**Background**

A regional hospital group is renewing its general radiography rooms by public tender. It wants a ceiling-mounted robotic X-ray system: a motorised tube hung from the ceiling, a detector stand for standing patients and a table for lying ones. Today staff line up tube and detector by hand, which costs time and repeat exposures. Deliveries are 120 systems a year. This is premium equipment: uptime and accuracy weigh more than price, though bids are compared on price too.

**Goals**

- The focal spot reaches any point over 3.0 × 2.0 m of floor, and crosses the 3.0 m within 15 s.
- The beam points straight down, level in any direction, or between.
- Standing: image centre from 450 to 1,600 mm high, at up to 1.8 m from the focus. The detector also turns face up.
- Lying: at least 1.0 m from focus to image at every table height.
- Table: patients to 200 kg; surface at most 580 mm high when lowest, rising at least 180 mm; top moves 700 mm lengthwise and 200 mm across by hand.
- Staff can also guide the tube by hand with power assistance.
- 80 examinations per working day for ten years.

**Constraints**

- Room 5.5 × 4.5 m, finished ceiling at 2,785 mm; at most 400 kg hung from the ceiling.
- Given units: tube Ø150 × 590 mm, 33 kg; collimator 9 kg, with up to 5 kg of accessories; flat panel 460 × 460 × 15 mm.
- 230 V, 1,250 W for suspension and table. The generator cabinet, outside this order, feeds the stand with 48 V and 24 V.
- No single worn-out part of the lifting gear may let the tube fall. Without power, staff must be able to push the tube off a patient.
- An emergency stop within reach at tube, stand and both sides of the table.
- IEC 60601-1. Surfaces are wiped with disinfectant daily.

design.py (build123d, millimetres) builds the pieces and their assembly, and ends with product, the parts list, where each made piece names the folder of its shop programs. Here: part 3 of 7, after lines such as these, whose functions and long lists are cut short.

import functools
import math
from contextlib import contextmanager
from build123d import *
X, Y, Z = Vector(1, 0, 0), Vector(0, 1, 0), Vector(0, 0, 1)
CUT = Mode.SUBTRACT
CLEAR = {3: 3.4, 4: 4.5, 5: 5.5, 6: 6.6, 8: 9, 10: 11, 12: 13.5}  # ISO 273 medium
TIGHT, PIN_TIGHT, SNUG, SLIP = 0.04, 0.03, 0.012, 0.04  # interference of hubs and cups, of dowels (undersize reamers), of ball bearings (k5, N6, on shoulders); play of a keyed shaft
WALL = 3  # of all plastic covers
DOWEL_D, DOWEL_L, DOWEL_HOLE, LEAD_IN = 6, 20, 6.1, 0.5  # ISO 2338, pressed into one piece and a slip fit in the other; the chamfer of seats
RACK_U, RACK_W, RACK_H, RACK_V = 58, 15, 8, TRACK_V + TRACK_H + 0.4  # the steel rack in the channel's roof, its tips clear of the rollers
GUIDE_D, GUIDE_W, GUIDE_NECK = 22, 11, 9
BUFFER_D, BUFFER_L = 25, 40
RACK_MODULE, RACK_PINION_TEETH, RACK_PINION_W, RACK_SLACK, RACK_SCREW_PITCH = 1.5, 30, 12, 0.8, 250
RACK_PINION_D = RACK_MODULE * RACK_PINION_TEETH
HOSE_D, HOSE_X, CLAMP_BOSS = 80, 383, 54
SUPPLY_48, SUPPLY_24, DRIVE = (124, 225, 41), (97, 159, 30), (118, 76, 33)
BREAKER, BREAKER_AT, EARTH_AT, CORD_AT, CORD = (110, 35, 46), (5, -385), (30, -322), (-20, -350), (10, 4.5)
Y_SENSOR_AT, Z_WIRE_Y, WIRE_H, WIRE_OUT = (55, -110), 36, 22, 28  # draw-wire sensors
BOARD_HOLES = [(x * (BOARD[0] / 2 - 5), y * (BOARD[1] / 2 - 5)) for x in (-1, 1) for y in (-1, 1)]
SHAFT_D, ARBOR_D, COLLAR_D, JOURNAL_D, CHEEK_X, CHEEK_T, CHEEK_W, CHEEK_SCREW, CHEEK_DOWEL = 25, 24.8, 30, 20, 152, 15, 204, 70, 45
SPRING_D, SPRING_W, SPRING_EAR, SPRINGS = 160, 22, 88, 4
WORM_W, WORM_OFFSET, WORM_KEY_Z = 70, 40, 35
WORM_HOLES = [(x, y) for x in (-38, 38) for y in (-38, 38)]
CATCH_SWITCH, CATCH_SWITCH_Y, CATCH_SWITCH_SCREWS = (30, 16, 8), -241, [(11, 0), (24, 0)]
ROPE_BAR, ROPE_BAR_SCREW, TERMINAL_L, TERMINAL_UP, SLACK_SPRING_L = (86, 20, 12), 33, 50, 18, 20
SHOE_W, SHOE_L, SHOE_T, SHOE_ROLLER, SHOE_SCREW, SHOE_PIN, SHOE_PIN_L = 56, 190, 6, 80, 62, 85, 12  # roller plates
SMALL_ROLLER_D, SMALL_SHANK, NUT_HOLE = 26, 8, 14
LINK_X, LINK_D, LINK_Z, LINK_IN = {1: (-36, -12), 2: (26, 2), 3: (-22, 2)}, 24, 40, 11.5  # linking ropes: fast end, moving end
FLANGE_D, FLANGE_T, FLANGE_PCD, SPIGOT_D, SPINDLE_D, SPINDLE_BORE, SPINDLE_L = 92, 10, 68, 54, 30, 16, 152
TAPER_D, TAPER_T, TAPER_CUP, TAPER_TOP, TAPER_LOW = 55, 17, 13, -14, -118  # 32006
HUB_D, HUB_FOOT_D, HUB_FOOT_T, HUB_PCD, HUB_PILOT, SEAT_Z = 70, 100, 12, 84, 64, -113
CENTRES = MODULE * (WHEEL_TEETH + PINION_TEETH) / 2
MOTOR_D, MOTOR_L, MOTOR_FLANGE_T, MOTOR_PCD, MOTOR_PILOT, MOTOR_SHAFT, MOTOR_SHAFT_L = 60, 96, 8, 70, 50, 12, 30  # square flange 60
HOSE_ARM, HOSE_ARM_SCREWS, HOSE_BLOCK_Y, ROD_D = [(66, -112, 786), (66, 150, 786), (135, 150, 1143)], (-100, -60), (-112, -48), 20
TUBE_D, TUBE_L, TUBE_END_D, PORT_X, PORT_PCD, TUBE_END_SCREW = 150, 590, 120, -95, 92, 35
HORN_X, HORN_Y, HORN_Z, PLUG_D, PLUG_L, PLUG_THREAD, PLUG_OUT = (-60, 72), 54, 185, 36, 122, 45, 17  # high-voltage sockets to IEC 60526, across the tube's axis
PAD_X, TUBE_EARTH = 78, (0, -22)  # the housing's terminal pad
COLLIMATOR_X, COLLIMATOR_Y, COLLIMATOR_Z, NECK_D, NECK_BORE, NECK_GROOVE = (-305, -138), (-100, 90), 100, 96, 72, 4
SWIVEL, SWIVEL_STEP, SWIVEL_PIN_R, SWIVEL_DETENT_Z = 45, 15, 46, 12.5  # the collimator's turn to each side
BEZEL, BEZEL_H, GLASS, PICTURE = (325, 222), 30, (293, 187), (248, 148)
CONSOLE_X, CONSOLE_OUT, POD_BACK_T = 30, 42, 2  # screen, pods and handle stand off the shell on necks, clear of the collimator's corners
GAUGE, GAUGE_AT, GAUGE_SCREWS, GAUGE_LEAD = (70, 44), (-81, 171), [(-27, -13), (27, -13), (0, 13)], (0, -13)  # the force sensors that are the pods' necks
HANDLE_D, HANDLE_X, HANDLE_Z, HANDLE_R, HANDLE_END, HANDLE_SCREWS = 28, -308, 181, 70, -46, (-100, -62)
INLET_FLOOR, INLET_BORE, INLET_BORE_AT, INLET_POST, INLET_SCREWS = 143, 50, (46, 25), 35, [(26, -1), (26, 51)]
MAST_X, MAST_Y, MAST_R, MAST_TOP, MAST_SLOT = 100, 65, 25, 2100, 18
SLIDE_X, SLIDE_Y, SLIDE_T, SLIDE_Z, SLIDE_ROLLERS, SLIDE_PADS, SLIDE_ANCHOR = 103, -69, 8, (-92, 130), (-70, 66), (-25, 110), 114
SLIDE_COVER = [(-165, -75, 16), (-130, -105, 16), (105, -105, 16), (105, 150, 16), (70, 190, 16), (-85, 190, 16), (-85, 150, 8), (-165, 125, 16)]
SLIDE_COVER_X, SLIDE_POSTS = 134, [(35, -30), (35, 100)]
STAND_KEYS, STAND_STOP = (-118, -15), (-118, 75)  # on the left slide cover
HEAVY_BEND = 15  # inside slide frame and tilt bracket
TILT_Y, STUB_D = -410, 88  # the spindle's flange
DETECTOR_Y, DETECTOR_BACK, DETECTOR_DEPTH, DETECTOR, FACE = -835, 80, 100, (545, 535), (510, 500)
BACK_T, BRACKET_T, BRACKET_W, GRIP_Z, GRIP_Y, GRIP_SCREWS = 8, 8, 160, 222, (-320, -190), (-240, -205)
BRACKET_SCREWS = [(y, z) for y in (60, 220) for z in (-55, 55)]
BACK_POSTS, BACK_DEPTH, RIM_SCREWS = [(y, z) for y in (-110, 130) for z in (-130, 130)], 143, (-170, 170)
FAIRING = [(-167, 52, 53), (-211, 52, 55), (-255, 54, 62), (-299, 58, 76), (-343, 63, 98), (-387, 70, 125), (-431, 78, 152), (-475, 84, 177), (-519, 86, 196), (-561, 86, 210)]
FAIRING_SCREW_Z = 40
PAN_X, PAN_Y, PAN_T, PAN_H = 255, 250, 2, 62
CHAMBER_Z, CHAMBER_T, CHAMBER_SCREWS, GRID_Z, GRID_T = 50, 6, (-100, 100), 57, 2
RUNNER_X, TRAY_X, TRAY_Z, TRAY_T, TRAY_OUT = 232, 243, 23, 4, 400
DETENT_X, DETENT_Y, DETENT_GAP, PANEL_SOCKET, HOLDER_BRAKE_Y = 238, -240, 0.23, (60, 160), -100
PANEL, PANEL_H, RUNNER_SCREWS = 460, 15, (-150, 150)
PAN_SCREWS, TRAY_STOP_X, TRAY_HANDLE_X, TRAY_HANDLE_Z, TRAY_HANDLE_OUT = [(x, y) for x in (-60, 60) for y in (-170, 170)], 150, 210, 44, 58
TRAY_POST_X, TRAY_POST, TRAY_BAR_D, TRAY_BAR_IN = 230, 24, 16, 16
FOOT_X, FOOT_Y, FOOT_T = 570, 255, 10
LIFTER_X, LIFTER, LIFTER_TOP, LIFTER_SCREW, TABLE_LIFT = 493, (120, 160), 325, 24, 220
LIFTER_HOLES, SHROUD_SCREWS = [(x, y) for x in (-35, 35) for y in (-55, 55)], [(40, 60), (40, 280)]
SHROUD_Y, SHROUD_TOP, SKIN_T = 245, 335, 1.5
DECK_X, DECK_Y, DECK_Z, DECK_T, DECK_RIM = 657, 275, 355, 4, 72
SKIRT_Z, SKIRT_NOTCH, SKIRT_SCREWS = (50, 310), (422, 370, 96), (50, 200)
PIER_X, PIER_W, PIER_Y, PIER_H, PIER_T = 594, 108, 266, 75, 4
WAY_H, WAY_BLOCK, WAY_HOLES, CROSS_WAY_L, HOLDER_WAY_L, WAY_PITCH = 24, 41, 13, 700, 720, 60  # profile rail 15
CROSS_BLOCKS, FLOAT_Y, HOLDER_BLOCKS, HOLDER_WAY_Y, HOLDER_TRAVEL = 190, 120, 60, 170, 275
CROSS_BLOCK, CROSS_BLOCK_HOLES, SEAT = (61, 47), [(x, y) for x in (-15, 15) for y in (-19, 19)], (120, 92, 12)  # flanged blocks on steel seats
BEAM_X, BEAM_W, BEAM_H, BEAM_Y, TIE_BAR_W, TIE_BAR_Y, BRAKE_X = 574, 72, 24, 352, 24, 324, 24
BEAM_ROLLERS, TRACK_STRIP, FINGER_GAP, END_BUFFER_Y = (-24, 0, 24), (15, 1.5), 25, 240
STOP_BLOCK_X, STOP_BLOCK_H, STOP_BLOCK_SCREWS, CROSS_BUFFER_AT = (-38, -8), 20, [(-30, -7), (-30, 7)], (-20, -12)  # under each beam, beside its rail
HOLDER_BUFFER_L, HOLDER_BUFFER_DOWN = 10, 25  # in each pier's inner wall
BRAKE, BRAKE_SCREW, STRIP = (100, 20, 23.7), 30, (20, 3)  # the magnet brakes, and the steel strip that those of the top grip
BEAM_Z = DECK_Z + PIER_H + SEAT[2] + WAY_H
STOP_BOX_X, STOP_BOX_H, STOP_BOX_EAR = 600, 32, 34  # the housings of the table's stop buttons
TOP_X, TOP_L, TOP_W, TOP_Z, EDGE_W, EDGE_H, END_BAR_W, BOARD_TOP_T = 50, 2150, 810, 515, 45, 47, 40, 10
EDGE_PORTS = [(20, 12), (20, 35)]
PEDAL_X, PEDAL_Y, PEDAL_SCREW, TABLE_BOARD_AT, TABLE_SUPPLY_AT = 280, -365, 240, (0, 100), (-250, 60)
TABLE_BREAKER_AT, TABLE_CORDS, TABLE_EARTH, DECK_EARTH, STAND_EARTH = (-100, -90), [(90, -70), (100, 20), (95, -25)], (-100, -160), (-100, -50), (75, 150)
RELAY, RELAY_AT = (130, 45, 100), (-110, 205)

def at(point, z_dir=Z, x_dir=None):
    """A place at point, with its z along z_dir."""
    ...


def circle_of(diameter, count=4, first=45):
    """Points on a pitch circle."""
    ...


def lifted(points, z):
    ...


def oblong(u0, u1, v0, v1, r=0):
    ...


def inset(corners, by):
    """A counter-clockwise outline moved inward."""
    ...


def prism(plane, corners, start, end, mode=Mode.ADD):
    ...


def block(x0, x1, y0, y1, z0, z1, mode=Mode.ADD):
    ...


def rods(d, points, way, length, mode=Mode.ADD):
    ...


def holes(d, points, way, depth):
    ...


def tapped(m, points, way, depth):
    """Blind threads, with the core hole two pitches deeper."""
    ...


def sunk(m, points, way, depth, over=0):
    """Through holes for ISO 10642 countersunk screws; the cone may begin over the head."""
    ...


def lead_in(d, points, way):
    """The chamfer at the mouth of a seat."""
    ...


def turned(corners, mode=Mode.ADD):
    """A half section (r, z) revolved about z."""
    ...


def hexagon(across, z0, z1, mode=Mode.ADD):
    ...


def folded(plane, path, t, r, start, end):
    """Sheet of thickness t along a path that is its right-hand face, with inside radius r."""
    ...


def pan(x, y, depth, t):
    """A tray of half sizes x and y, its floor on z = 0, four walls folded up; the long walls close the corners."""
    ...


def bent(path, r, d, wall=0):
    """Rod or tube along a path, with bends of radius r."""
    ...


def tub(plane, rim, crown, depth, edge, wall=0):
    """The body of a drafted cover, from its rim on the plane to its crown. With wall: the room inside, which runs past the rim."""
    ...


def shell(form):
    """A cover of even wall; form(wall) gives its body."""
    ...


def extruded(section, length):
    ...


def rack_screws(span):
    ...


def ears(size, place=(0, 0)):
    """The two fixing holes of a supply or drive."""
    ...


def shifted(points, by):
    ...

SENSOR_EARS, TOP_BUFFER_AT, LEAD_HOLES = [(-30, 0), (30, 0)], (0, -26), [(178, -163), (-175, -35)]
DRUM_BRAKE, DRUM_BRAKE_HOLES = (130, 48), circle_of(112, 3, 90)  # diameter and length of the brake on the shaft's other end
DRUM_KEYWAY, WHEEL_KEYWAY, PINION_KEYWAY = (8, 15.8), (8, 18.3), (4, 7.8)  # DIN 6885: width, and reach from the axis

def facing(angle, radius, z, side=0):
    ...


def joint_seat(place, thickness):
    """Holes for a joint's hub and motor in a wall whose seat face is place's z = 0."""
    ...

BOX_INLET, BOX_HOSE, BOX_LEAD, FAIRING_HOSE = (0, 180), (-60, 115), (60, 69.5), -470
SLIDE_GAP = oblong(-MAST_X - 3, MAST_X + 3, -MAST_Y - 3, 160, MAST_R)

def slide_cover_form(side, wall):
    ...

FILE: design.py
def slide_cover(side):
    with BuildPart() as part:
        shell(lambda wall: slide_cover_form(side, wall))
        prism(Plane.XY, SLIDE_GAP, -200, 200, CUT)
        holes(STUB_D + 4, [(0, SLIDE_COVER[0][0] - 1, 0)], Y, 8)
        holes(CLEAR[4], [(side * SLIDE_COVER_X, y, z) for y, z in SLIDE_POSTS], -side * X, WALL)
        if side < 0:
            holes(16.2, [(-SLIDE_COVER_X, *STAND_STOP)], X, WALL)
            holes(14, [(-SLIDE_COVER_X, *STAND_KEYS)], X, WALL)
    return part.part


def make_right_slide_cover():
    return slide_cover(1)


def make_left_slide_cover():
    return slide_cover(-1)


STUB_L, STUB_BORE = SLIDE_Y - SLIDE_T - TILT_Y, 52


def make_arm_tube():
    with BuildPart() as part:
        rods(STUB_D, [(0, 0, 0)], Z, STUB_L)
        holes(STUB_BORE, [(0, 0, 0)], Z, STUB_L)
        holes(SPIGOT_D, [(0, 0, 0)], Z, 4)
        lead_in(SPIGOT_D, [(0, 0, 0)], Z)
        holes(14, [(0, 0, STAND_KEYS[0] - TILT_Y)], X, STUB_D)  # leads of keypad and stop button
        tapped(8, lifted(circle_of(FLANGE_PCD), 0), Z, 24)
        tapped(8, lifted(circle_of(FLANGE_PCD), STUB_L), -Z, 24)
    return part.part


TILT_SEAT_Y = TILT_Y + SEAT_Z
FAIRING_SCREW_Y = {1: TILT_SEAT_Y - 28, -1: TILT_SEAT_Y - BRACKET_T / 2}


def make_tilt_bracket():
    with BuildPart() as part:
        folded(Plane.XY, [(DETECTOR_BACK, DETECTOR_Y + 30), (DETECTOR_BACK, TILT_SEAT_Y), (-DETECTOR_BACK, TILT_SEAT_Y)], BRACKET_T, HEAVY_BEND, -BRACKET_W / 2, BRACKET_W / 2)
        prism(Plane.XZ, oblong(-42, 42, 0, CENTRES + 36, 12), -TILT_SEAT_Y, BRACKET_T - TILT_SEAT_Y)
        joint_seat(at((0, TILT_SEAT_Y, 0), Y, -X), BRACKET_T)
        holes(CLEAR[8], [(DETECTOR_BACK, DETECTOR_Y + y, z) for y, z in BRACKET_SCREWS], -X, BRACKET_T)
        holes(4, [(DETECTOR_BACK, FAIRING_SCREW_Y[1], s * FAIRING_SCREW_Z) for s in (-1, 1)], -X, BRACKET_T)
        tapped(4, [(-DETECTOR_BACK, FAIRING_SCREW_Y[-1], s * FAIRING_SCREW_Z) for s in (-1, 1)], X, 9)
    return part.part


@functools.cache
def fairing_form(wall, past=0):
    """A horn that flares from the slide to the detector, flat where it is screwed on; its room and its tool run past both ends."""
    rows = [(2 * FAIRING[0][0] - FAIRING[1][0], *FAIRING[0][1:]), *FAIRING, (2 * FAIRING[-1][0] - FAIRING[-2][0], FAIRING[-1][1], FAIRING[-1][2] + 12)]
    with BuildPart() as body:
        for before, (y, w, h), after in zip(rows[:1] + rows, rows, rows[1:] + rows[-1:]):
            slope = (after[2] - before[2]) / (after[0] - before[0])
            with BuildSketch(Plane.XZ.offset(-y)):
                SlotOverall(2 * (h - wall * math.hypot(1, slope)), 2 * (w - wall), rotation=90)
        loft()
        flat, past = DETECTOR_BACK + WALL - wall, past + 4 * wall
        ends = [(0, FAIRING[-1][0] - 2 * past), (flat, FAIRING[-1][0] - past), (flat, FAIRING[0][0] + past), (0, FAIRING[0][0] + 2 * past)]
        prism(Plane.XY, ends + [(-x, y) for x, y in ends[2:0:-1]], -300, 300, Mode.INTERSECT)
    return body.part


def fairing(side):
    with BuildPart() as part:
        shell(fairing_form)
        split(bisect_by=Plane((side * 0.2, 0, 0), z_dir=side * X))
        holes(40, [(0, FAIRING_HOSE, -120)], -Z, 100)
        holes(CLEAR[4], [(side * (DETECTOR_BACK + WALL), FAIRING_SCREW_Y[side], s * FAIRING_SCREW_Z) for s in (-1, 1)], -side * X, WALL)
    return part.part


def make_front_fairing():
    return fairing(1)


def make_rear_fairing():
    return fairing(-1)


# Detector box; x is down, y points to the column, z to the tube
DETECTOR_RIM = oblong(-DETECTOR[1] / 2, DETECTOR[1] / 2, -DETECTOR[0] / 2, DETECTOR[0] / 2, 42)
GRIP_BOLTS, DETECTOR_LEAD = [(s * GRIP_Z, y) for s in (-1, 1) for y in GRIP_SCREWS], (0, -60)


def swapped(points):
    return [(b, a) for a, b in points]


def make_detector_plate():
    with BuildPart() as part:
        prism(Plane.XY, inset(DETECTOR_RIM, WALL + 0.3), 0, BACK_T)
        for s in (-1, 1):
            prism(Plane.XY, oblong(s * 160 - 55, s * 160 + 55, -85, 105, 30), 0, BACK_T, CUT)
            tapped(4, [(s * (DETECTOR[1] / 2 - WALL - 0.3), y, BACK_T / 2) for y in RIM_SCREWS], -s * X, 10)
        for d, spots in ((8, swapped(BRACKET_SCREWS)), (6, GRIP_BOLTS), (5, swapped(BACK_POSTS)), (4, PAN_BOLTS), (28, [DETECTOR_LEAD]), (12.5, [TRAY_STOP])):
            holes(d, lifted(spots, 0), Z, BACK_T)
    return part.part


def detector_form(wall):
    return tub(Plane.XY, DETECTOR_RIM, inset(DETECTOR_RIM, 3), DETECTOR_DEPTH, 8, wall)


DETECTOR_WINDOW = oblong(-232, 232, -232, 232, 15)
TRAY_MOUTH = oblong(-TRAY_X - 3, TRAY_X + 3, BACK_T + TRAY_Z - 15, BACK_T + 66, 4)


def make_detector_shell():
    with BuildPart() as part:
        shell(detector_form)
        prism(Plane.XY, DETECTOR_WINDOW, 20, DETECTOR_DEPTH, CUT)
        prism(Plane.XZ, TRAY_MOUTH, 245, 280, CUT)
        holes(8, [(s * DETENT_X, DETENT_Y, DETECTOR_DEPTH) for s in (-1, 1)], -Z, WALL)  # the detents are set through these, under the carbon face
        for s in (-1, 1):
            holes(CLEAR[4], [(s * DETECTOR[1] / 2, y, BACK_T / 2) for y in RIM_SCREWS], -s * X, 5)
    return part.part


BACK_OPEN = FAIRING[-1][0] - DETECTOR_Y - 2


def detector_back_form(wall):
    """A drum that runs on toward the fairing."""
    rim = [(-190, -235, 120), (190, -235, 120), (300, 50, 330), (200, BACK_OPEN + 50, 34), (-200, BACK_OPEN + 50, 34), (-300, 50, 330)]
    return tub(Plane((0, 0, 0), x_dir=-X, z_dir=-Z), rim, inset(rim, 14), BACK_DEPTH, 18, wall)


def make_detector_back():
    with BuildPart() as part:
        shell(detector_back_form)
        split(bisect_by=Plane((0, BACK_OPEN, 0), z_dir=-Y))
        holes(CLEAR[5], lifted(swapped(BACK_POSTS), -BACK_DEPTH), Z, WALL)
    return part.part


GRIP_PATH = [(GRIP_Z, GRIP_Y[1], 0), (GRIP_Z, GRIP_Y[0], 0), (-GRIP_Z, GRIP_Y[0], 0), (-GRIP_Z, GRIP_Y[1], 0)]


def make_patient_grip():
    with BuildPart() as part:
        bent(GRIP_PATH, 40, ROD_D)
        holes(CLEAR[6], lifted(GRIP_BOLTS, -ROD_D / 2), Z, ROD_D)
    return part.part


# Detector holder
PAN_BOLTS = [(x, y + s * WAY_HOLES) for x, y in PAN_SCREWS for s in (-1, 1)]
TRAY_CLAMP_Y = PANEL / 2 + 8
TRAY_NUTS, CLINCH_HOLE = [(x * TRAY_STOP_X, y * TRAY_CLAMP_Y) for x in (-1, 1) for y in (-1, 1)], 8.75
TRAY_STOP = (TRAY_STOP_X, TRAY_CLAMP_Y - TRAY_OUT - 6)
HOLDER_BRAKE_BOLTS = [(s * BRAKE_SCREW, HOLDER_BRAKE_Y) for s in (-1, 1)]


def make_holder_pan():
    with BuildPart() as part:
        folded(Plane.XZ, [(-PAN_X, PAN_H), (-PAN_X, 0), (PAN_X, 0), (PAN_X, PAN_H)], PAN_T, PAN_T, -PAN_Y, PAN_Y)
        holes(CLEAR[4], lifted(PAN_BOLTS, 0), Z, PAN_T)
        holes(CLINCH_HOLE, [(*TRAY_STOP, 0)], Z, PAN_T)
        holes(CLEAR[6], lifted(HOLDER_BRAKE_BOLTS, 0), Z, PAN_T)
        holes(CLEAR[8], lifted(swapped(BRACKET_SCREWS) + GRIP_BOLTS, 0), Z, PAN_T)  # room for the tips of screws
        holes(20, [(*DETECTOR_LEAD, 0)], Z, PAN_T)
        for s in (-1, 1):
            holes(CLEAR[4], [(s * PAN_X, y, 42) for y in RUNNER_SCREWS], -s * X, PAN_T)
            holes(CLEAR[3], [(s * PAN_X, y, CHAMBER_Z + CHAMBER_T / 2) for y in CHAMBER_SCREWS], -s * X, PAN_T)
    return part.part


TRAY_ROOF = TRAY_Z + TRAY_T + 0.5


def runner_section():
    """With a groove for the grid above that of the tray."""
    out, floor = PAN_X - PAN_T, TRAY_X + 0.8
    grooves = [p for low, high in ((GRID_Z, GRID_Z + GRID_T + 0.5), (TRAY_Z, TRAY_ROOF)) for p in ((RUNNER_X, high), (floor, high), (floor, low), (RUNNER_X, low))]
    return [(RUNNER_X, 16), (out, 16), (out, PAN_H), (RUNNER_X, PAN_H), *grooves], []


def make_tray_runner():
    with BuildPart() as part:
        extruded(runner_section(), 2 * PAN_Y)
        tapped(4, [(PAN_X - PAN_T, 42, PAN_Y + y) for y in RUNNER_SCREWS], -X, 10)
        holes(CLEAR[3], [(RUNNER_X, CHAMBER_Z + CHAMBER_T / 2, PAN_Y + y) for y in CHAMBER_SCREWS], X, PAN_X - RUNNER_X)
        holes(CLEAR[6], [(DETENT_X, PAN_H, PAN_Y + s * DETENT_Y) for s in (-1, 1)], -Y, PAN_H - GRID_Z)
        holes(6, [(DETENT_X, PAN_H, PAN_Y + s * DETENT_Y) for s in (-1, 1)], -Y, PAN_H - TRAY_ROOF)
    return part.part


TRAY_FRONT = -PAN_Y - 2 * TRAY_T


def tray_sheet(handle_x, button):
    with BuildPart() as part:
        folded(Plane.YZ, [(TRAY_FRONT, GRID_Z - 2), (TRAY_FRONT, TRAY_Z), (PAN_Y, TRAY_Z)], TRAY_T, TRAY_T, -TRAY_X, TRAY_X)
        holes(CLINCH_HOLE, lifted(TRAY_NUTS, TRAY_Z), Z, TRAY_T)
        holes(2.9, [(s * DETENT_X, DETENT_Y, TRAY_Z) for s in (-1, 1)], Z, TRAY_T)  # the detents' balls drop in
        holes(25, [(*PANEL_SOCKET, TRAY_Z)], Z, TRAY_T)
        holes(CLEAR[6], [(s * handle_x, TRAY_FRONT, TRAY_HANDLE_Z) for s in (-1, 1)], Y, TRAY_T)
        if button:
            holes(4, [(0, TRAY_FRONT, TRAY_HANDLE_Z)], Y, TRAY_T)  # the holder's release button
    return part.part


def make_tray():
    return tray_sheet(TRAY_HANDLE_X, False)


def make_table_tray():
    return tray_sheet(TRAY_POST_X, True)


def make_tray_post():
    """Two of them hold the bar of the table's tray."""
    half = TRAY_POST / 2
    with BuildPart() as part:
        block(-half, half, -TRAY_HANDLE_OUT - half, 0, -half, half)
        holes(TRAY_BAR_D + 0.1, [(-half, -TRAY_HANDLE_OUT, 0)], X, TRAY_BAR_IN)
        tapped(6, [(0, 0, 0)], -Y, 12)
    return part.part


def make_tray_bar():
    half = TRAY_POST_X - TRAY_POST / 2 + TRAY_BAR_IN - 1
    with BuildPart() as part:
        rods(TRAY_BAR_D, [(-half, 0, 0)], X, 2 * half)
    return part.part


def panel_clamp_section():
    """It stands on its heel, so that the screws press its lip on the panel."""
    return [(-7.8, 0.5), (5, 0.5), (5, 0), (8, 0), (8, PANEL_H + 3), (-14, PANEL_H + 3), (-14, PANEL_H), (-7.8, PANEL_H)], []


def panel_hook_section():
    """The panel's far edge slides under its lip."""
    return [(-7.8, 0), (8, 0), (8, PANEL_H + 3), (-14, PANEL_H + 3), (-14, PANEL_H + 1.2), (-7.8, PANEL_H + 0.3)], []


def panel_bar(section):
    with BuildPart() as part:
        extruded(section, 2 * TRAY_STOP_X + 40)
        holes(CLEAR[6], [(0, 0, 20), (0, 0, 2 * TRAY_STOP_X + 20)], Y, PANEL_H + 3)
    return part.part


def make_panel_clamp():
    return panel_bar(panel_clamp_section())


def make_panel_hook():
    return panel_bar(panel_hook_section())


TRAY_HANDLE_PATH = [(-TRAY_HANDLE_X, 0, 0), (-TRAY_HANDLE_X, -TRAY_HANDLE_OUT, 0), (TRAY_HANDLE_X, -TRAY_HANDLE_OUT, 0), (TRAY_HANDLE_X, 0, 0)]

def make_tray_handle():
    with BuildPart() as part:
        bent(TRAY_HANDLE_PATH, 40, ROD_D)
        tapped(6, [TRAY_HANDLE_PATH[0], TRAY_HANDLE_PATH[-1]], -Y, 12)
    return part.part


# Table
LIFTER_BOLTS = [(s * LIFTER_X + x, y) for s in (-1, 1) for x, y in LIFTER_HOLES]
SHROUD_X, DECK_LEAD = LIFTER_X + LIFTER[0] / 2 + SKIN_T, (0, 60)
DECK_LEADS = [DECK_LEAD, (-PIER_X, -120), (PIER_X, -120)]


def way_holes(length):
    count = int((length - 20) // WAY_PITCH) + 1
    return [(k - (count - 1) / 2) * WAY_PITCH for k in range(count)]


def make_table_base():
    with BuildPart() as part:
        prism(Plane.XY, oblong(-FOOT_X, FOOT_X, -FOOT_Y, FOOT_Y, 20), 0, FOOT_T)
        prism(Plane.XY, oblong(130, 390, -170, 170, 30), 0, FOOT_T, CUT)  # over the floor duct
        sunk(8, lifted(LIFTER_BOLTS, 0), Z, FOOT_T)
        holes(13.5, [(x * 490, y * 200, 0) for x in (-1, 1) for y in (-1, 1)], Z, FOOT_T)  # M12 floor anchors
        for thread, spots in ((6, [(s * PEDAL_SCREW, -FOOT_Y + 28) for s in (-1, 1)]), (4, ears(SUPPLY_48, TABLE_SUPPLY_AT) + ears(BREAKER, TABLE_BREAKER_AT) + ears(RELAY, RELAY_AT) + [TABLE_EARTH] + TABLE_CORDS), (3, shifted(BOARD_HOLES, TABLE_BOARD_AT))):
            holes(thread, lifted(spots, 0), Z, FOOT_T)
    return part.part


def make_table_shroud():
    with BuildPart() as part:
        folded(Plane.XY, [(-SHROUD_X, -1), (-SHROUD_X, -SHROUD_Y), (SHROUD_X, -SHROUD_Y), (SHROUD_X, -1)], SKIN_T, 3, FOOT_T, SHROUD_TOP)
        block(-PEDAL_X - 1, PEDAL_X + 1, -SHROUD_Y, 10 - SHROUD_Y, 0, FOOT_T + 14, CUT)
        for s in (-1, 1):
            holes(CLEAR[5], [(s * SHROUD_X, -y, z) for y, z in SHROUD_SCREWS], -s * X, SKIN_T)
    return part.part


def make_table_deck():
    """Upside down, as it is folded."""
    with BuildPart() as part:
        pan(DECK_X, DECK_Y, DECK_RIM, DECK_T)
        holes(CLEAR[8], lifted(LIFTER_BOLTS, 0), Z, DECK_T)
        holes(4, [(x, s * HOLDER_WAY_Y, 0) for x in way_holes(HOLDER_WAY_L) for s in (-1, 1)] + [(-DECK_EARTH[0], DECK_EARTH[1], 0)], Z, DECK_T)
        holes(25, lifted(DECK_LEADS, 0), Z, DECK_T)
        for s in (-1, 1):
            for y in (-CROSS_BLOCKS, CROSS_BLOCKS):  # the screws of blocks and brakes are reached through the piers
                prism(Plane.XY, oblong(s * BEAM_X - 27, s * BEAM_X + 27, y - 25, y + 25, 6), 0, DECK_T, CUT)
            holes(16, [(s * (BEAM_X + BRAKE_X), e * BRAKE_SCREW, 0) for e in (-1, 1)], Z, DECK_T)
            holes(CLEAR[4], [(s * DECK_X, e * y, DECK_RIM - 14) for y in SKIRT_SCREWS for e in (-1, 1)], -s * X, DECK_T)
    return part.part


def make_table_skirt():
    x, y = DECK_X - DECK_T, DECK_Y - DECK_T
    with BuildPart() as part:
        folded(Plane.XY, [(-x, -1), (-x, -y), (x, -y), (x, -1)], SKIN_T, 15, *SKIRT_Z)
        foot, top, high = SKIRT_NOTCH
        prism(Plane.XZ, [(-foot, SKIRT_Z[0]), (foot, SKIRT_Z[0]), (top, high, 10), (-top, high, 10)], y - 5, y + 5, CUT)
        for s in (-1, 1):
            holes(2.7, [(s * x, -v, DECK_Z - DECK_RIM + 14) for v in SKIRT_SCREWS], -s * X, SKIN_T)
    return part.part


PIER_LEAD, BEAM_IN, CROSS_WAY_HOLES = (70, 45), PIER_X - BEAM_X, way_holes(CROSS_WAY_L - WAY_PITCH)
STOP_BLOCK_Y = CROSS_BLOCKS - CROSS_BLOCK[0] / 2 - FLOAT_Y - FINGER_GAP


def make_table_pier():
    """Welded on the deck; upside down, as it is folded, with x across the table."""
    with BuildPart() as part:
        pan(PIER_Y, PIER_W / 2, PIER_H, PIER_T)
        holes(CLEAR[5], [(s * CROSS_BLOCKS + x, BEAM_IN + y, 0) for s in (-1, 1) for x, y in CROSS_BLOCK_HOLES], Z, PIER_T)
        holes(CLEAR[6], [(s * BRAKE_SCREW, BEAM_IN - BRAKE_X, 0) for s in (-1, 1)], Z, PIER_T)
        holes(20, [(PIER_LEAD[0], PIER_W / 2, PIER_LEAD[1])], -Y, PIER_T)
        holes(6, [(0, PIER_W / 2, HOLDER_BUFFER_DOWN)], -Y, PIER_T)
    return part.part


def make_block_seat():
    """Welded on a pier, it leads a block's load into the walls."""
    x, y, t = SEAT
    with BuildPart() as part:
        prism(Plane.XY, oblong(-x / 2, x / 2, -y / 2, y / 2, 5), 0, t)
        holes(CLEAR[5], lifted(shifted(CROSS_BLOCK_HOLES, (0, BEAM_IN)), 0), Z, t)
    return part.part


def make_cross_beam():
    """Its rail hangs under it. All heads on top are sunk, which leaves the board 12 to sag."""
    with BuildPart() as part:
        block(-BEAM_W / 2, BEAM_W / 2, -BEAM_Y, BEAM_Y, 0, BEAM_H)
        sunk(5, [(0, y, BEAM_H) for y in CROSS_WAY_HOLES], -Z, BEAM_H)
        tapped(5, lifted(STOP_BLOCK_SCREWS, 0), Z, 12)
        for s in (-1, 1):
            tapped(10, [(x, s * BEAM_Y, BEAM_H / 2) for x in BEAM_ROLLERS], -s * Y, 12.5)
            tapped(6, [(BEAM_W / 2, s * END_BUFFER_Y, BEAM_H / 2)], -X, 13)
            sunk(6, [(BEAM_W / 2, s * TIE_BAR_Y, BEAM_H / 2)], -X, BEAM_W)
    return part.part


def make_stop_block():
    """Carries the two buffers that end the top's way across."""
    x, z = CROSS_BUFFER_AT
    with BuildPart() as part:
        block(*STOP_BLOCK_X, -STOP_BLOCK_Y, STOP_BLOCK_Y, -STOP_BLOCK_H, 0)
        holes(6, [(x, -STOP_BLOCK_Y, z)], Y, 2 * STOP_BLOCK_Y)
        sunk(5, lifted(STOP_BLOCK_SCREWS, -STOP_BLOCK_H), Z, STOP_BLOCK_H)
    return part.part


def make_tie_bar():
    half = BEAM_X - BEAM_W / 2
    with BuildPart() as part:
        Box(2 * half, TIE_BAR_W, TIE_BAR_W)
        holes(CLEAR[6], [(s * BRAKE_SCREW, -TIE_BAR_W / 2, 0) for s in (-1, 1)], Y, TIE_BAR_W)
        for s in (-1, 1):
            tapped(6, [(s * half, 0, 0)], -s * X, 21)
    return part.part


EDGE_Z, EDGE_L = TOP_Z - EDGE_H, TOP_L - 2 * END_BAR_W
TOP_GROOVE, BOARD_Z = 30, EDGE_H - 2.6 - BOARD_TOP_T
STRIP_U, STRIP_V = TOP_W / 2 - BEAM_Y - GUIDE_NECK - GUIDE_W - 0.8 - STRIP[1], BEAM_Z + BEAM_H / 2 - EDGE_Z


TRACK_STRIP_V = (STRIP_V - GUIDE_D / 2 - 0.5 - TRACK_STRIP[1], STRIP_V + GUIDE_D / 2)


def edge_section():
    """An accessory slot outside; inside, the groove of the top, and the roller channel with a lip of 7."""
    low, top, back, lip = TRACK_STRIP_V[0], TRACK_STRIP_V[1] + TRACK_STRIP[1], STRIP_U, EDGE_H - 2
    return [(0, 0, 4), (back - 14, 0, 3), (back - 7, low - 7, 3), (EDGE_W, low - 7, 1), (EDGE_W, low), (back, low, 0.5), (back, top, 0.5), (EDGE_W, top), (EDGE_W, BOARD_Z), (TOP_GROOVE, BOARD_Z), (TOP_GROOVE, lip),
            (EDGE_W, lip), (EDGE_W, EDGE_H), (0, EDGE_H, 6), (0, 29), (3, 29), (3, 36), (12, 36), (12, 11), (3, 11), (3, 18), (0, 18)], [], [(p, 5) for p in EDGE_PORTS]


def make_edge_rail():
    with BuildPart() as part:
        extruded(edge_section(), EDGE_L)
        holes(5, lifted(EDGE_PORTS, 0), Z, EDGE_L)
        holes(6, lifted(EDGE_PORTS, 0), Z, 22)
        holes(6, lifted(EDGE_PORTS, EDGE_L), -Z, 22)
    return part.part


def make_brake_strip():
    """Lies at the back of an edge rail's channel, between the end bars."""
    with BuildPart() as part:
        block(STRIP_U, STRIP_U + STRIP[1], STRIP_V - STRIP[0] / 2, STRIP_V + STRIP[0] / 2, 0, EDGE_L)
    return part.part


def make_track_strip():
    """Hard strip, bonded to roof and floor of an edge rail's channel, for the rollers to run on."""
    with BuildPart() as part:
        block(EDGE_W - TRACK_STRIP[0], EDGE_W, 0, TRACK_STRIP[1], 0, EDGE_L)
    return part.part


def make_stop_box():
    """Holds a stop button on an edge rail's accessory slot; z points away from the table, and the lead enters from below."""
    with BuildPart() as part:
        prism(Plane.XY, oblong(-25, 25, -23, 23, 8), 0, STOP_BOX_H)
        fillet(part.edges().group_by(Axis.Z)[-1], 2)
        prism(Plane.XY, oblong(-STOP_BOX_EAR - 10, STOP_BOX_EAR + 10, -17, 17, 6), 0, 4)
        prism(Plane.XY, oblong(-22, 22, -20, 20, 5), 0, STOP_BOX_H - WALL, CUT)
        holes(16.2, [(0, 0, STOP_BOX_H)], -Z, WALL)
        holes(CLEAR[4], [(s * STOP_BOX_EAR, 0, 0) for s in (-1, 1)], Z, 4)
        holes(7, [(0, -23, 12)], Y, WALL)
    return part.part


END_BAR_BOLTS = [(s * (TOP_W / 2 - u), v) for s in (-1, 1) for u, v in EDGE_PORTS]


def make_top_end_bar():
    with BuildPart() as part:
        prism(Plane.XZ, oblong(0, END_BAR_W, 0, EDGE_H, 5), -TOP_W / 2, TOP_W / 2)
        sunk(6, [(END_BAR_W, y, z) for y, z in END_BAR_BOLTS], -X, END_BAR_W)
    return part.part


# Bought parts, modelled to their outside sizes
def make_cap_screw(m, length):  # ISO 4762
    d = {3: 5.5, 4: 7, 5: 8.5, 6: 10, 8: 13, 10: 16}[m]
    with BuildPart() as part:
        turned([(0, -length), (m / 2, -length), (m / 2, 0), (d / 2, 0), (d / 2, 0.9 * m), (d / 2 - 0.1 * m, m), (0, m)])
        hexagon(0.8 * m, 0.45 * m, m, CUT)
    return part.part


def make_button_screw(m, length):  # ISO 7380
    d = {3: 5.7, 4: 7.6, 5: 9.5, 6: 10.5, 8: 14}[m]
    with BuildPart() as part:
        turned([(0, -length), (m / 2, -length), (m / 2, 0), (d / 2, 0), (d / 2, 0.1 * m), (0.4 * d, 0.35 * m), (0.42 * m, 0.55 * m), (0, 0.55 * m)])
        hexagon(0.6 * m, 0.2 * m, m, CUT)
    return part.part


def make_sunk_screw(m, length):  # ISO 10642
    with BuildPart() as part:
        turned([(0, -length), (m / 2, -length), (m / 2, -0.62 * m), (1.12 * m, 0), (0, 0)])
        hexagon(0.6 * m, -0.4 * m, 0, CUT)
    return part.part


def make_tapping_screw(d, length):
    with BuildPart() as part:
        turned([(0, -length), (0.1 * d, -length), (d / 2, 0.8 * d - length), (d / 2, 0), (0.94 * d, 0), (0.94 * d, 0.45 * d), (0.6 * d, 0.8 * d), (0, 0.8 * d)])
    return part.part


def make_set_screw(m, length):  # ISO 4026
    with BuildPart() as part:
        rods(m, [(0, 0, 0)], -Z, length)
        hexagon(m / 2, -m / 2, 0, CUT)
    return part.part


def make_rod(m, length):
    with BuildPart() as part:
        rods(m, [(0, 0, 0)], -Z, length)
    return part.part


def make_slot_nut():
    with BuildPart() as part:
        block(-10, 10, -12, 12, 0, 8.8)
        holes(4, [(0, 0, 0)], Z, 8.8)
    return part.part


def make_nut(m, across, high):
    with BuildPart() as part:
        hexagon(across, 0, high)
        holes(m, [(0, 0, 0)], Z, high)
    return part.part


def make_ring(bore, outside, high):
    """A washer, shim, spacer or pin."""
    with BuildPart() as part:
        turned([(bore / 2, 0), (outside / 2, 0), (outside / 2, high), (bore / 2, high)])
    return part.part


def make_locking_nut(m, across, high, overall):  # ISO 10511
    with BuildPart() as part:
        hexagon(across, 0, high)
        turned([(m / 2, high), (0.47 * across, high), (0.4 * across, overall), (m / 2, overall)])
        holes(m, [(0, 0, 0)], Z, high)
    return part.part


def make_clinch_nut():
    with BuildPart() as part:
        turned([(3, -0.9), (CLINCH_HOLE / 2, -0.9), (CLINCH_HOLE / 2, 0), (5.5, 0), (5.5, 4), (3, 4)])
    return part.part


LUG_END = (18.3, 0, 2.5)


def make_earth_lug():
    """A crimped ring terminal M4; its wire leaves along x."""
    with BuildPart() as part:
        rods(8.5, [(0, 0, 0)], Z, 0.8)
        block(0, 9, -1.7, 1.7, 0, 0.8)
        rods(4.9, [LUG_END], -X, 10.5)
        holes(4.3, [(0, 0, 0)], Z, 0.8)
    return part.part


def make_cord_clamp():
    """A P-clip; the cord runs along x, CORD beside and above its screw."""
    with BuildPart() as part:
        block(-5, 5, -5, CORD[0], 0, 2)
        rods(2 * CORD[1], [(-5, *CORD)], X, 10)
        holes(6.6, [(-5, *CORD)], X, 10)
        holes(CLEAR[4], [(0, 0, 0)], Z, 2)
    return part.part


def make_cable_clip():
    """Its pad lies on y = 0, and the lead runs along z."""
    with BuildPart() as part:
        block(-9, 9, 0, 0.9, -9, 9)
        rods(9, [(0, BOX_LEAD[1] - MAST_Y, -4)], Z, 8)
        holes(7.1, [(0, BOX_LEAD[1] - MAST_Y, -9)], Z, 18)
    return part.part


def make_plunger_body():
    """Its nose lies on z = 0, and the ball stands out 1 toward -z."""
    with BuildPart() as part:
        turned([(1.69, 0), (2.5, 0), (3, 0.5), (3, 14.5), (2.5, 15), (0, 15), (0, 9.2), (1.8, 9.2), (1.8, 0.2), (1.69, 0.2)])
        hexagon(3, 12.6, 15, CUT)
    return part.part


def make_plunger_ball():
    with BuildPart() as part:
        with Locations((0, 0, 0.75)):
            Sphere(1.75)
    return part.part


def make_grommet(hole, bore, sheet):
    """The sheet lies between z = 0 and sheet."""
    with BuildPart() as part:
        r, lip = hole / 2, hole / 2 + (2 if sheet < 3 else 1)
        turned([(bore / 2, -1.5), (lip, -1.5, 1), (lip, 0), (r, 0), (r, sheet), (lip, sheet), (lip, sheet + 1.5, 1), (bore / 2, sheet + 1.5)])
    return part.part


def pillar_sizes(m):
    """Across flats, stud and depth of thread."""
    return {3: (5.5, 8, 7), 4: (7, 6, 6), 5: (8, 8, 12), 6: (10, 10, 12), 8: (13, 14, 14)}[m]


def make_pillar(m, length):
    across, stud, deep = pillar_sizes(m)
    with BuildPart() as part:
        hexagon(across, 0, length)
        rods(m, [(0, 0, 0)], -Z, stud)
        holes(m, [(0, 0, length)], -Z, deep)
    return part.part


def make_key(width, high, length):  # DIN 6885 A
    with BuildPart() as part:
        with BuildSketch():
            SlotOverall(length, width)
        extrude(amount=high)
    return part.part


def make_stud_roller(d, width, neck_d, neck, m, stud):
    """A sealed roller on a threaded stud; its shoulder lies on z = 0."""
    with BuildPart() as part:
        edge, top = min(1, d / 30), neck + width
        turned([(0, -stud), (m / 2, -stud), (m / 2, 0), (neck_d / 2, 0), (neck_d / 2, neck), (d / 2 - edge, neck), (d / 2, neck + edge), (d / 2, top - edge), (d / 2 - edge, top), (0, top)])
        hexagon(m / 2, top - 3, top, CUT)
    return part.part


def make_small_roller():
    """Its shank is 0.5 eccentric, drawn in the middle of its setting; the shoulder lies on z = 0"""
    r, shank = SMALL_ROLLER_D / 2, (SMALL_SHANK - SLIP) / 2
    with BuildPart() as part:
        turned([(0, -SHOE_T - 4), (3, -SHOE_T - 4), (3, 1 - SHOE_T), (shank, 1 - SHOE_T), (shank, 0), (7, 0), (7, 0.5), (r - 0.5, 0.5), (r, 1), (r, 6.5), (r - 0.5, 7), (0, 7)])
        hexagon(3, -SHOE_T - 4, -SHOE_T - 1, CUT)
    return part.part


def make_rope_terminal():
    """Swaged on its rope; the thread runs down from z = 0."""
    with BuildPart() as part:
        turned([(0, -TERMINAL_L), (4, -TERMINAL_L), (4, 0), (3.75, 0), (3.75, 35), (0, 35)])
    return part.part


def make_catch_switch():
    """Its face, at x = 0, looks at the pawl's crown."""
    x, y, t = CATCH_SWITCH
    with BuildPart() as part:
        prism(Plane.XY, oblong(0, x, -y / 2, y / 2, 1), 0, t)
        holes(CLEAR[3], lifted(CATCH_SWITCH_SCREWS, 0), Z, t)
    return part.part


def make_link_pulley():
    with BuildPart() as part:
        r = LINK_D / 2
        turned([(0, -6), (2.5, -6), (2.5, 0), (4.5, 0), (4.5, 2), (r + 2, 2), (r + 2, 4), (r - 1, 4.4), (r - 1, 6.6), (r + 2, 7), (r + 2, 9), (0, 9)])
    return part.part


def make_buffer():
    with BuildPart() as part:
        turned([(0, -10), (5, -10), (5, 0), (BUFFER_D / 2, 0), (BUFFER_D / 2, BUFFER_L, 2), (0, BUFFER_L)])
    return part.part


def make_shoulder_screw(length):  # ISO 7379, 10 with M8; its shoulder lies on z = 0
    with BuildPart() as part:
        turned([(0, -13), (4, -13), (4, 0), (4.99, 0), (4.99, length), (8, length), (8, length + 7), (0, length + 7)])
        hexagon(5, length + 3, length + 7, CUT)
    return part.part


RACK_BACK = RACK_H - 2.25 * RACK_MODULE


def rack_threads(span):
    return [(RACK_U, RACK_V + RACK_H, p - span[0]) for p in rack_screws(span)]


def make_rack(span):
    """Its butted lengths as one bar, down to the roots of the teeth"""
    with BuildPart() as part:
        block(RACK_U - RACK_W / 2, RACK_U + RACK_W / 2, RACK_V + RACK_H - RACK_BACK, RACK_V + RACK_H, 0, span[1] - span[0])
        holes(4, rack_threads(span), -Y, RACK_H)
    return part.part


def make_rack_pinion():
    """Drawn to the tips of its teeth"""
    tip = RACK_PINION_D / 2 + RACK_MODULE
    with BuildPart() as part:
        turned([(MOTOR_SHAFT / 2, 0), (tip, 0), (tip, RACK_PINION_W), (MOTOR_SHAFT / 2, RACK_PINION_W)])
        block(0, PINION_KEYWAY[1], -PINION_KEYWAY[0] / 2, PINION_KEYWAY[0] / 2, 0, RACK_PINION_W, CUT)
    return part.part


MOTOR_SOCKET = (MOTOR_D / 2 + 10, 0, 18 - MOTOR_L)


def make_gear_motor():
    """Planetary gear, flat servo motor, brake and encoder in a row; the face of its square flange lies on z = 0."""
    with BuildPart() as part:
        r, pilot, bore = MOTOR_D / 2, MOTOR_PILOT / 2, MOTOR_SHAFT / 2 + 0.05
        turned([(0, -MOTOR_L), (r - 4, -MOTOR_L), (r - 2, 2 - MOTOR_L), (r - 2, -72), (r, -72), (r, -44), (r - 2, -44), (r - 2, 0), (pilot, 0), (pilot, 2), (pilot - 1, 3), (0, 3)])
        prism(Plane.XY, oblong(-r, r, -r, r, 4), -MOTOR_FLANGE_T, 0)
        block(r - 6, MOTOR_SOCKET[0], -8, 8, MOTOR_SOCKET[2] - 8, MOTOR_SOCKET[2] + 5)
        holes(2 * bore, [(0, 0, 3)], -Z, 23)
        holes(CLEAR[5], lifted(circle_of(MOTOR_PCD), 0), -Z, MOTOR_FLANGE_T)
    return part.part


def make_gear_motor_shaft():
    with BuildPart() as part:
        rods(MOTOR_SHAFT - SLIP, [(0, 0, -19.9)], Z, MOTOR_SHAFT_L + 19.9)
        block(0, 7.5, -PINION_KEYWAY[0] / 2, PINION_KEYWAY[0] / 2, MOTOR_SHAFT_L - 13, MOTOR_SHAFT_L - 1)
    return part.part


WORM_SOCKET = (190, WORM_OFFSET - 42, WORM_W / 2)


def make_worm_motor():
    """Worm gear with a hollow shaft along z, and a 60 mm servo motor along x."""
    with BuildPart() as part:
        prism(Plane.XY, oblong(-50, 50, -50, 70, 8), 0, WORM_W)
        prism(Plane.YZ, oblong(WORM_OFFSET - 30, WORM_OFFSET + 30, 9, 69, 8), 50, 185)
        rods(54, [(185, WORM_OFFSET, 39)], X, 30)
        block(178, 202, WORM_SOCKET[1], WORM_OFFSET, 27, 47)
        holes(35.1, [(0, 0, 0)], Z, WORM_W)
        holes(CLEAR[6], lifted(WORM_HOLES, 0), Z, WORM_W)
    return part.part


def make_worm_sleeve():
    with BuildPart() as part:
        turned([(JOURNAL_D / 2, 1), (17.5, 1), (17.5, WORM_W - 1), (JOURNAL_D / 2, WORM_W - 1)])
        block(-3, 3, 0, 12.8, 0, WORM_W, CUT)
    return part.part


def make_drum_brake():
    """Spring-applied; its foot lies on z = 0."""
    d, length = DRUM_BRAKE
    with BuildPart() as part:
        turned([(21, 0), (d / 2, 0), (d / 2, length), (21, length)])
        holes(CLEAR[6], lifted(DRUM_BRAKE_HOLES, 0), Z, length)
    return part.part


def make_brake_hub():
    with BuildPart() as part:
        turned([(JOURNAL_D / 2, 5), (20, 5), (20, DRUM_BRAKE[1] - 5), (JOURNAL_D / 2, DRUM_BRAKE[1] - 5)])
        block(-3, 3, 0, 12.8, 0, DRUM_BRAKE[1], CUT)
    return part.part


def make_balance_spring():
    """A spiral spring in its can; the inner end hooks into the shaft's slot."""
    with BuildPart() as part:
        rods(SPRING_D, [(0, 0, 0)], Z, SPRING_W)
        prism(Plane.XY, oblong(-SPRING_EAR - 8, SPRING_EAR + 8, -9, 9, 6), 0, SPRING_W)
        for r in range(18, 76, 8):
            turned([(r, 2), (r + 4, 2), (r + 4, SPRING_W), (r, SPRING_W)], CUT)
        holes(SHAFT_D + 0.4, [(0, 0, 0)], Z, SPRING_W)
        holes(CLEAR[6], [(s * SPRING_EAR, 0, 0) for s in (-1, 1)], Z, SPRING_W)
    return part.part


def make_taper_cup():  # 32006; its back lies on z = 0
    with BuildPart() as part:
        turned([(22.1, 0), (TAPER_D / 2, 0), (TAPER_D / 2, TAPER_CUP), (25.8, TAPER_CUP)])
    return part.part


def make_taper_cone():
    with BuildPart() as part:
        turned([(SPINDLE_D / 2, 0), (18, 0), (18, 2), (22.63, 2), (25.76, TAPER_CUP), (25.76, 14.5), (21, 14.5), (21, TAPER_T), (SPINDLE_D / 2, TAPER_T)])
    return part.part


def make_lock_nut():  # KMFE 6
    with BuildPart() as part:
        turned([(SPINDLE_D / 2, 0), (22.5, 0), (22.5, 7.5), (19, 9.5), (SPINDLE_D / 2, 9.5)])
        with PolarLocations(22.5, 4):
            Box(4, 5, 20, mode=CUT)
    return part.part


def make_electronics(size):
    """A supply or a servo drive: a vented case on a foot, with its terminals on top."""
    long_x = size[0] > size[1]
    x, y = size[0] / 2 - 11 * long_x, size[1] / 2 - 11 * (not long_x)
    with BuildPart() as part:
        block(-size[0] / 2, size[0] / 2, -size[1] / 2, size[1] / 2, 0, 2)
        block(-x, x, -y, y, 0, size[2] - 8)
        block(6 - x, x - 6, y - 16, y - 4, 0, size[2])
        with Locations((0, -12, size[2] - 8)):
            with GridLocations(12, 1, 6, 1):
                Box(5, 2 * y - 40, 4, mode=CUT)
        holes(CLEAR[4], lifted(ears(size), 0), Z, 2)
    return part.part


def make_breaker():
    """Two poles on a piece of mounting rail, with the terminals of mains and earth on their shoulders."""
    x, y = BREAKER[0] / 2, BREAKER[1] / 2
    with BuildPart() as part:
        block(-x, x, -y, y, 0, 2)
        block(13 - x, x - 13, -y, y, 0, BREAKER[2] - 16)
        block(-22, 22, -y, y, 0, BREAKER[2] - 6)
        block(-3, 3, 3 - y, y - 3, 0, BREAKER[2])
        holes(CLEAR[4], lifted(ears(BREAKER), 0), Z, 2)
    return part.part


def make_wire_sensor():
    """The wire leaves toward -y, WIRE_H over the foot."""
    with BuildPart() as part:
        block(-36, 36, -8, 8, 0, 3)
        prism(Plane.XY, oblong(-22, 22, -22, 22, 5), 0, 44)
        rods(8, [(0, 0, WIRE_H)], -Y, WIRE_OUT)
        holes(CLEAR[4], lifted(SENSOR_EARS, 0), Z, 3)
    return part.part


def make_hose_clamp():
    """A hinged ring round the hose, which runs along y; its boss ends on z = 0."""
    with BuildPart() as part:
        rods(HOSE_D + 8, [(0, -12, -CLAMP_BOSS)], Y, 24)
        rods(16, [(0, 0, 0)], -Z, 16)
        holes(HOSE_D + 1, [(0, -12, -CLAMP_BOSS)], Y, 24)
        holes(8, [(0, 0, 0)], -Z, 11)
    return part.part


def make_trolley():
    with BuildPart() as part:
        for y in (-25, 25):
            rods(22, [(-11.5, y, 14)], X, 23)
        block(-6, 6, -32, 32, -5, 20)
        rods(8, [(0, 0, -5)], -Z, 9)
    return part.part


def make_hose_outlet():
    with BuildPart() as part:
        turned([(HOSE_D / 2 + 1, 0), (70, 0), (70, -5), (HOSE_D / 2 + 6, -5), (HOSE_D / 2 + 6, -45), (HOSE_D / 2 + 1, -45)])
    return part.part


def make_led_strip():
    with BuildPart() as part:
        Box(8, 540, 2, align=(Align.CENTER, Align.CENTER, Align.MIN))
    return part.part


def make_tube_housing():
    """Lead-lined and filled with oil; the port looks toward -x."""
    with BuildPart() as part:
        half = [(TUBE_D / 2, 222), (TUBE_END_D / 2, 245), (TUBE_END_D / 2, TUBE_L / 2), (0, TUBE_L / 2)]
        turned([(r, -z) for r, z in half[::-1]] + half)
        rods(110, [(0, 0, 0)], -X, -PORT_X)
        prism(Plane.YZ, oblong(-12, 36, -45, 58, 4), 60, PAD_X)
        for s in (-1, 1):
            rods(52, [(HORN_X[0], HORN_Y, s * HORN_Z)], X, HORN_X[1] - HORN_X[0])
            holes(5, [(e * TUBE_END_SCREW, 0, s * TUBE_L / 2) for e in (-1, 1)], -s * Z, 14)
        holes(TUBE_D - 16, [(0, 0, -200)], Z, 400)
        holes(TUBE_D - 12, [(0, 0, -140)], Z, 50)
        holes(52, [(0, 0, -210)], Z, 420)
        mouths = [(HORN_X[1], HORN_Y, s * HORN_Z) for s in (-1, 1)]
        rods(PLUG_D + 8, mouths, -X, PLUG_L + 6)
        holes(PLUG_D + 0.4, mouths, -X, PLUG_L + 2)
        holes(PLUG_THREAD, mouths, -X, 9)
        holes(5, [(PAD_X, *p) for p in INLET_SCREWS], -X, 10)
        holes(4, [(PAD_X, *TUBE_EARTH)], -X, 9)
        block(-10, 10, -4, 4, 210, 222, CUT)
        holes(48, [(PORT_X, 0, 0)], X, 40)
        holes(52, [(PORT_X + 22, 0, 0)], X, 2)
        holes(6, [(PORT_X, y, z) for y, z in circle_of(PORT_PCD)], X, 14)
    return part.part


def make_tube_plug():
    """Insulator, ring nut and elbow; the socket's mouth is z = 0, and the cable leaves along x."""
    with BuildPart() as part:
        turned([(0, -PLUG_L), (PLUG_D / 2 - 2, -PLUG_L), (PLUG_D / 2, 2 - PLUG_L), (PLUG_D / 2, -8), (PLUG_THREAD / 2, -8), (PLUG_THREAD / 2, 0), (26, 0), (26, 7), (16, 7), (16, PLUG_OUT + 10, 4), (0, PLUG_OUT + 10)])
        rods(18, [(0, 0, PLUG_OUT)], X, 24)
    return part.part


def make_tube_envelope():
    """The glass insert, with its narrow neck round the rotor; anode stem and cathode are sealed into it."""
    sealed = [make_tube_anode(), make_tube_cathode()]
    with BuildPart() as part:
        turned([(0, -210), (26, -210), (26, -60, 6), (58, -35, 10), (58, 30, 15), (45, 60, 15), (45, 130, 8), (26, 130), (26, 210), (0, 210)])
        turned([(0, -170), (23, -170), (23, -58, 6), (55, -33, 8), (55, 29, 13), (42, 59, 15), (42, 127, 5), (0, 127)], CUT)
        add(sealed, mode=CUT)
    return part.part


def make_tube_anode():
    with BuildPart() as part:
        turned([(0, -210), (14, -210), (14, -200), (9, -200), (9, -155), (20, -155), (20, -55), (4, -45), (4, -12), (48, -12), (48, -4), (28, 2), (8, 2), (8, 7), (0, 7)])
    return part.part


def make_tube_cathode():
    with BuildPart() as part:
        rods(36, [(0, 0, 127)], -Z, 89)
        prism(Plane.XY, oblong(-46, 15, -12, 12, 11), 34, 38)
        rods(22, [(-35, 0, 34)], -Z, 20)
        block(-10, 10, -4, 4, 127, 200)
        rods(30, [(0, 0, 200)], Z, 10)
        block(-10, 10, -4, 4, 210, 222)  # the filament's plug
    return part.part


def make_tube_stator():
    with BuildPart() as part:
        turned([(27, -160), (50, -160), (50, -140), (TUBE_D / 2 - 6, -140), (TUBE_D / 2 - 6, -90), (50, -90), (50, -70), (27, -70)])
    return part.part


def make_tube_window():
    with BuildPart() as part:
        rods(52, [(PORT_X + 22, 0, 0)], X, 2)
    return part.part


NECK_SCREW_X, NECK_SCREWS = PORT_X - 20, circle_of(2, 3, 60)


def make_collimator():
    with BuildPart() as part:
        prism(Plane.YZ, oblong(*COLLIMATOR_Y, -COLLIMATOR_Z, COLLIMATOR_Z, 10), *COLLIMATOR_X)
        for s in (-1, 1):  # the rear shoulders pass the arm when it is swivelled
            prism(Plane.YZ, [(35, s * COLLIMATOR_Z), (COLLIMATOR_Y[1], s * 38), (COLLIMATOR_Y[1], s * COLLIMATOR_Z)], COLLIMATOR_X[1] - 30, COLLIMATOR_X[1], CUT)
        rods(NECK_D, [(COLLIMATOR_X[1], 0, 0)], X, PORT_X - 8 - COLLIMATOR_X[1])
        reach = SWIVEL + math.degrees(math.asin(DOWEL_D / 2 / SWIVEL_PIN_R))
        prism(Plane.YZ, [(0, 0)] + [tuple(facing(180 + a, NECK_D, 0))[:2] for a in (-reach, 0, reach)], PORT_X - 14.5, PORT_X, CUT)  # the way of the stop pin
        holes(6, [(PORT_X - SWIVEL_DETENT_Z, 0, 0)], Y, NECK_D / 2)
        holes(NECK_BORE, [(PORT_X, 0, 0)], -X, 33)
        prism(Plane.YZ, oblong(-75, 65, -70, 70, 6), COLLIMATOR_X[0], COLLIMATOR_X[0] + 4, CUT)  # beam window
        prism(Plane.XZ, oblong(-275, -222, -82, 82, 8), -COLLIMATOR_Y[0] - 3, -COLLIMATOR_Y[0], CUT)  # control panel
        rods(30, [(-248, COLLIMATOR_Y[0] + 3, z) for z in (-55, 55)], -Y, 14)  # blade knobs
        rods(12, [(-248, COLLIMATOR_Y[0] + 3, z) for z in (-14, 14)], -Y, 5)  # lamp keys
        with Locations((-220, COLLIMATOR_Y[1], 0)):  # vents of the lamp
            with GridLocations(12, 1, 9, 1):
                Box(5, 6, 120, mode=CUT)
        for y, z in NECK_SCREWS:
            holes(6, [(NECK_SCREW_X, 0, 0)], (0, y, z), NECK_D / 2)
    return part.part


def make_switch_frame():
    """A soft contact edge round the beam's window."""
    rim = oblong(*COLLIMATOR_Y, -COLLIMATOR_Z, COLLIMATOR_Z, 16)
    with BuildPart() as part:
        prism(Plane.YZ, inset(rim, 6), COLLIMATOR_X[0] - 8, COLLIMATOR_X[0])
        prism(Plane.YZ, inset(rim, 20), COLLIMATOR_X[0] - 8, COLLIMATOR_X[0], CUT)
    return part.part


def make_screen():
    with BuildPart() as part:
        prism(Plane.XY, oblong(-GLASS[0] / 2, GLASS[0] / 2, -GLASS[1] / 2, GLASS[1] / 2, 10), 0, 2)
        block(-129, 129, -76, 76, -16, 0)
        block(-PICTURE[0] / 2 - 1, PICTURE[0] / 2 + 1, -PICTURE[1] / 2 - 1, PICTURE[1] / 2 + 1, 1, 2, CUT)
    return part.part


def make_force_sensor():
    """Its foot lies on z = 0; two sunk screws hold the handle on its head, and the keys' lead passes through it."""
    high, bolts = CONSOLE_OUT - POD_BACK_T, [(x - GAUGE_AT[0], HANDLE_Z - GAUGE_AT[1], 0) for x in HANDLE_SCREWS]
    with BuildPart() as part:
        prism(Plane.XY, oblong(-GAUGE[0] / 2, GAUGE[0] / 2, -GAUGE[1] / 2, GAUGE[1] / 2, 8), 0, high)
        holes(CLEAR[5], bolts, Z, high)
        holes(10, bolts, Z, high - 7)
        holes(5, lifted(GAUGE_SCREWS, 0), Z, 13)
        holes(12, [(*GAUGE_LEAD, 0)], Z, high)
    return part.part


def make_display():
    with BuildPart() as part:
        block(-PICTURE[0] / 2, PICTURE[0] / 2, -PICTURE[1] / 2, PICTURE[1] / 2, 1, 2)
    return part.part


HEAD_BUTTON = (16, 28, 22)  # thread, depth behind the panel's face, height before it
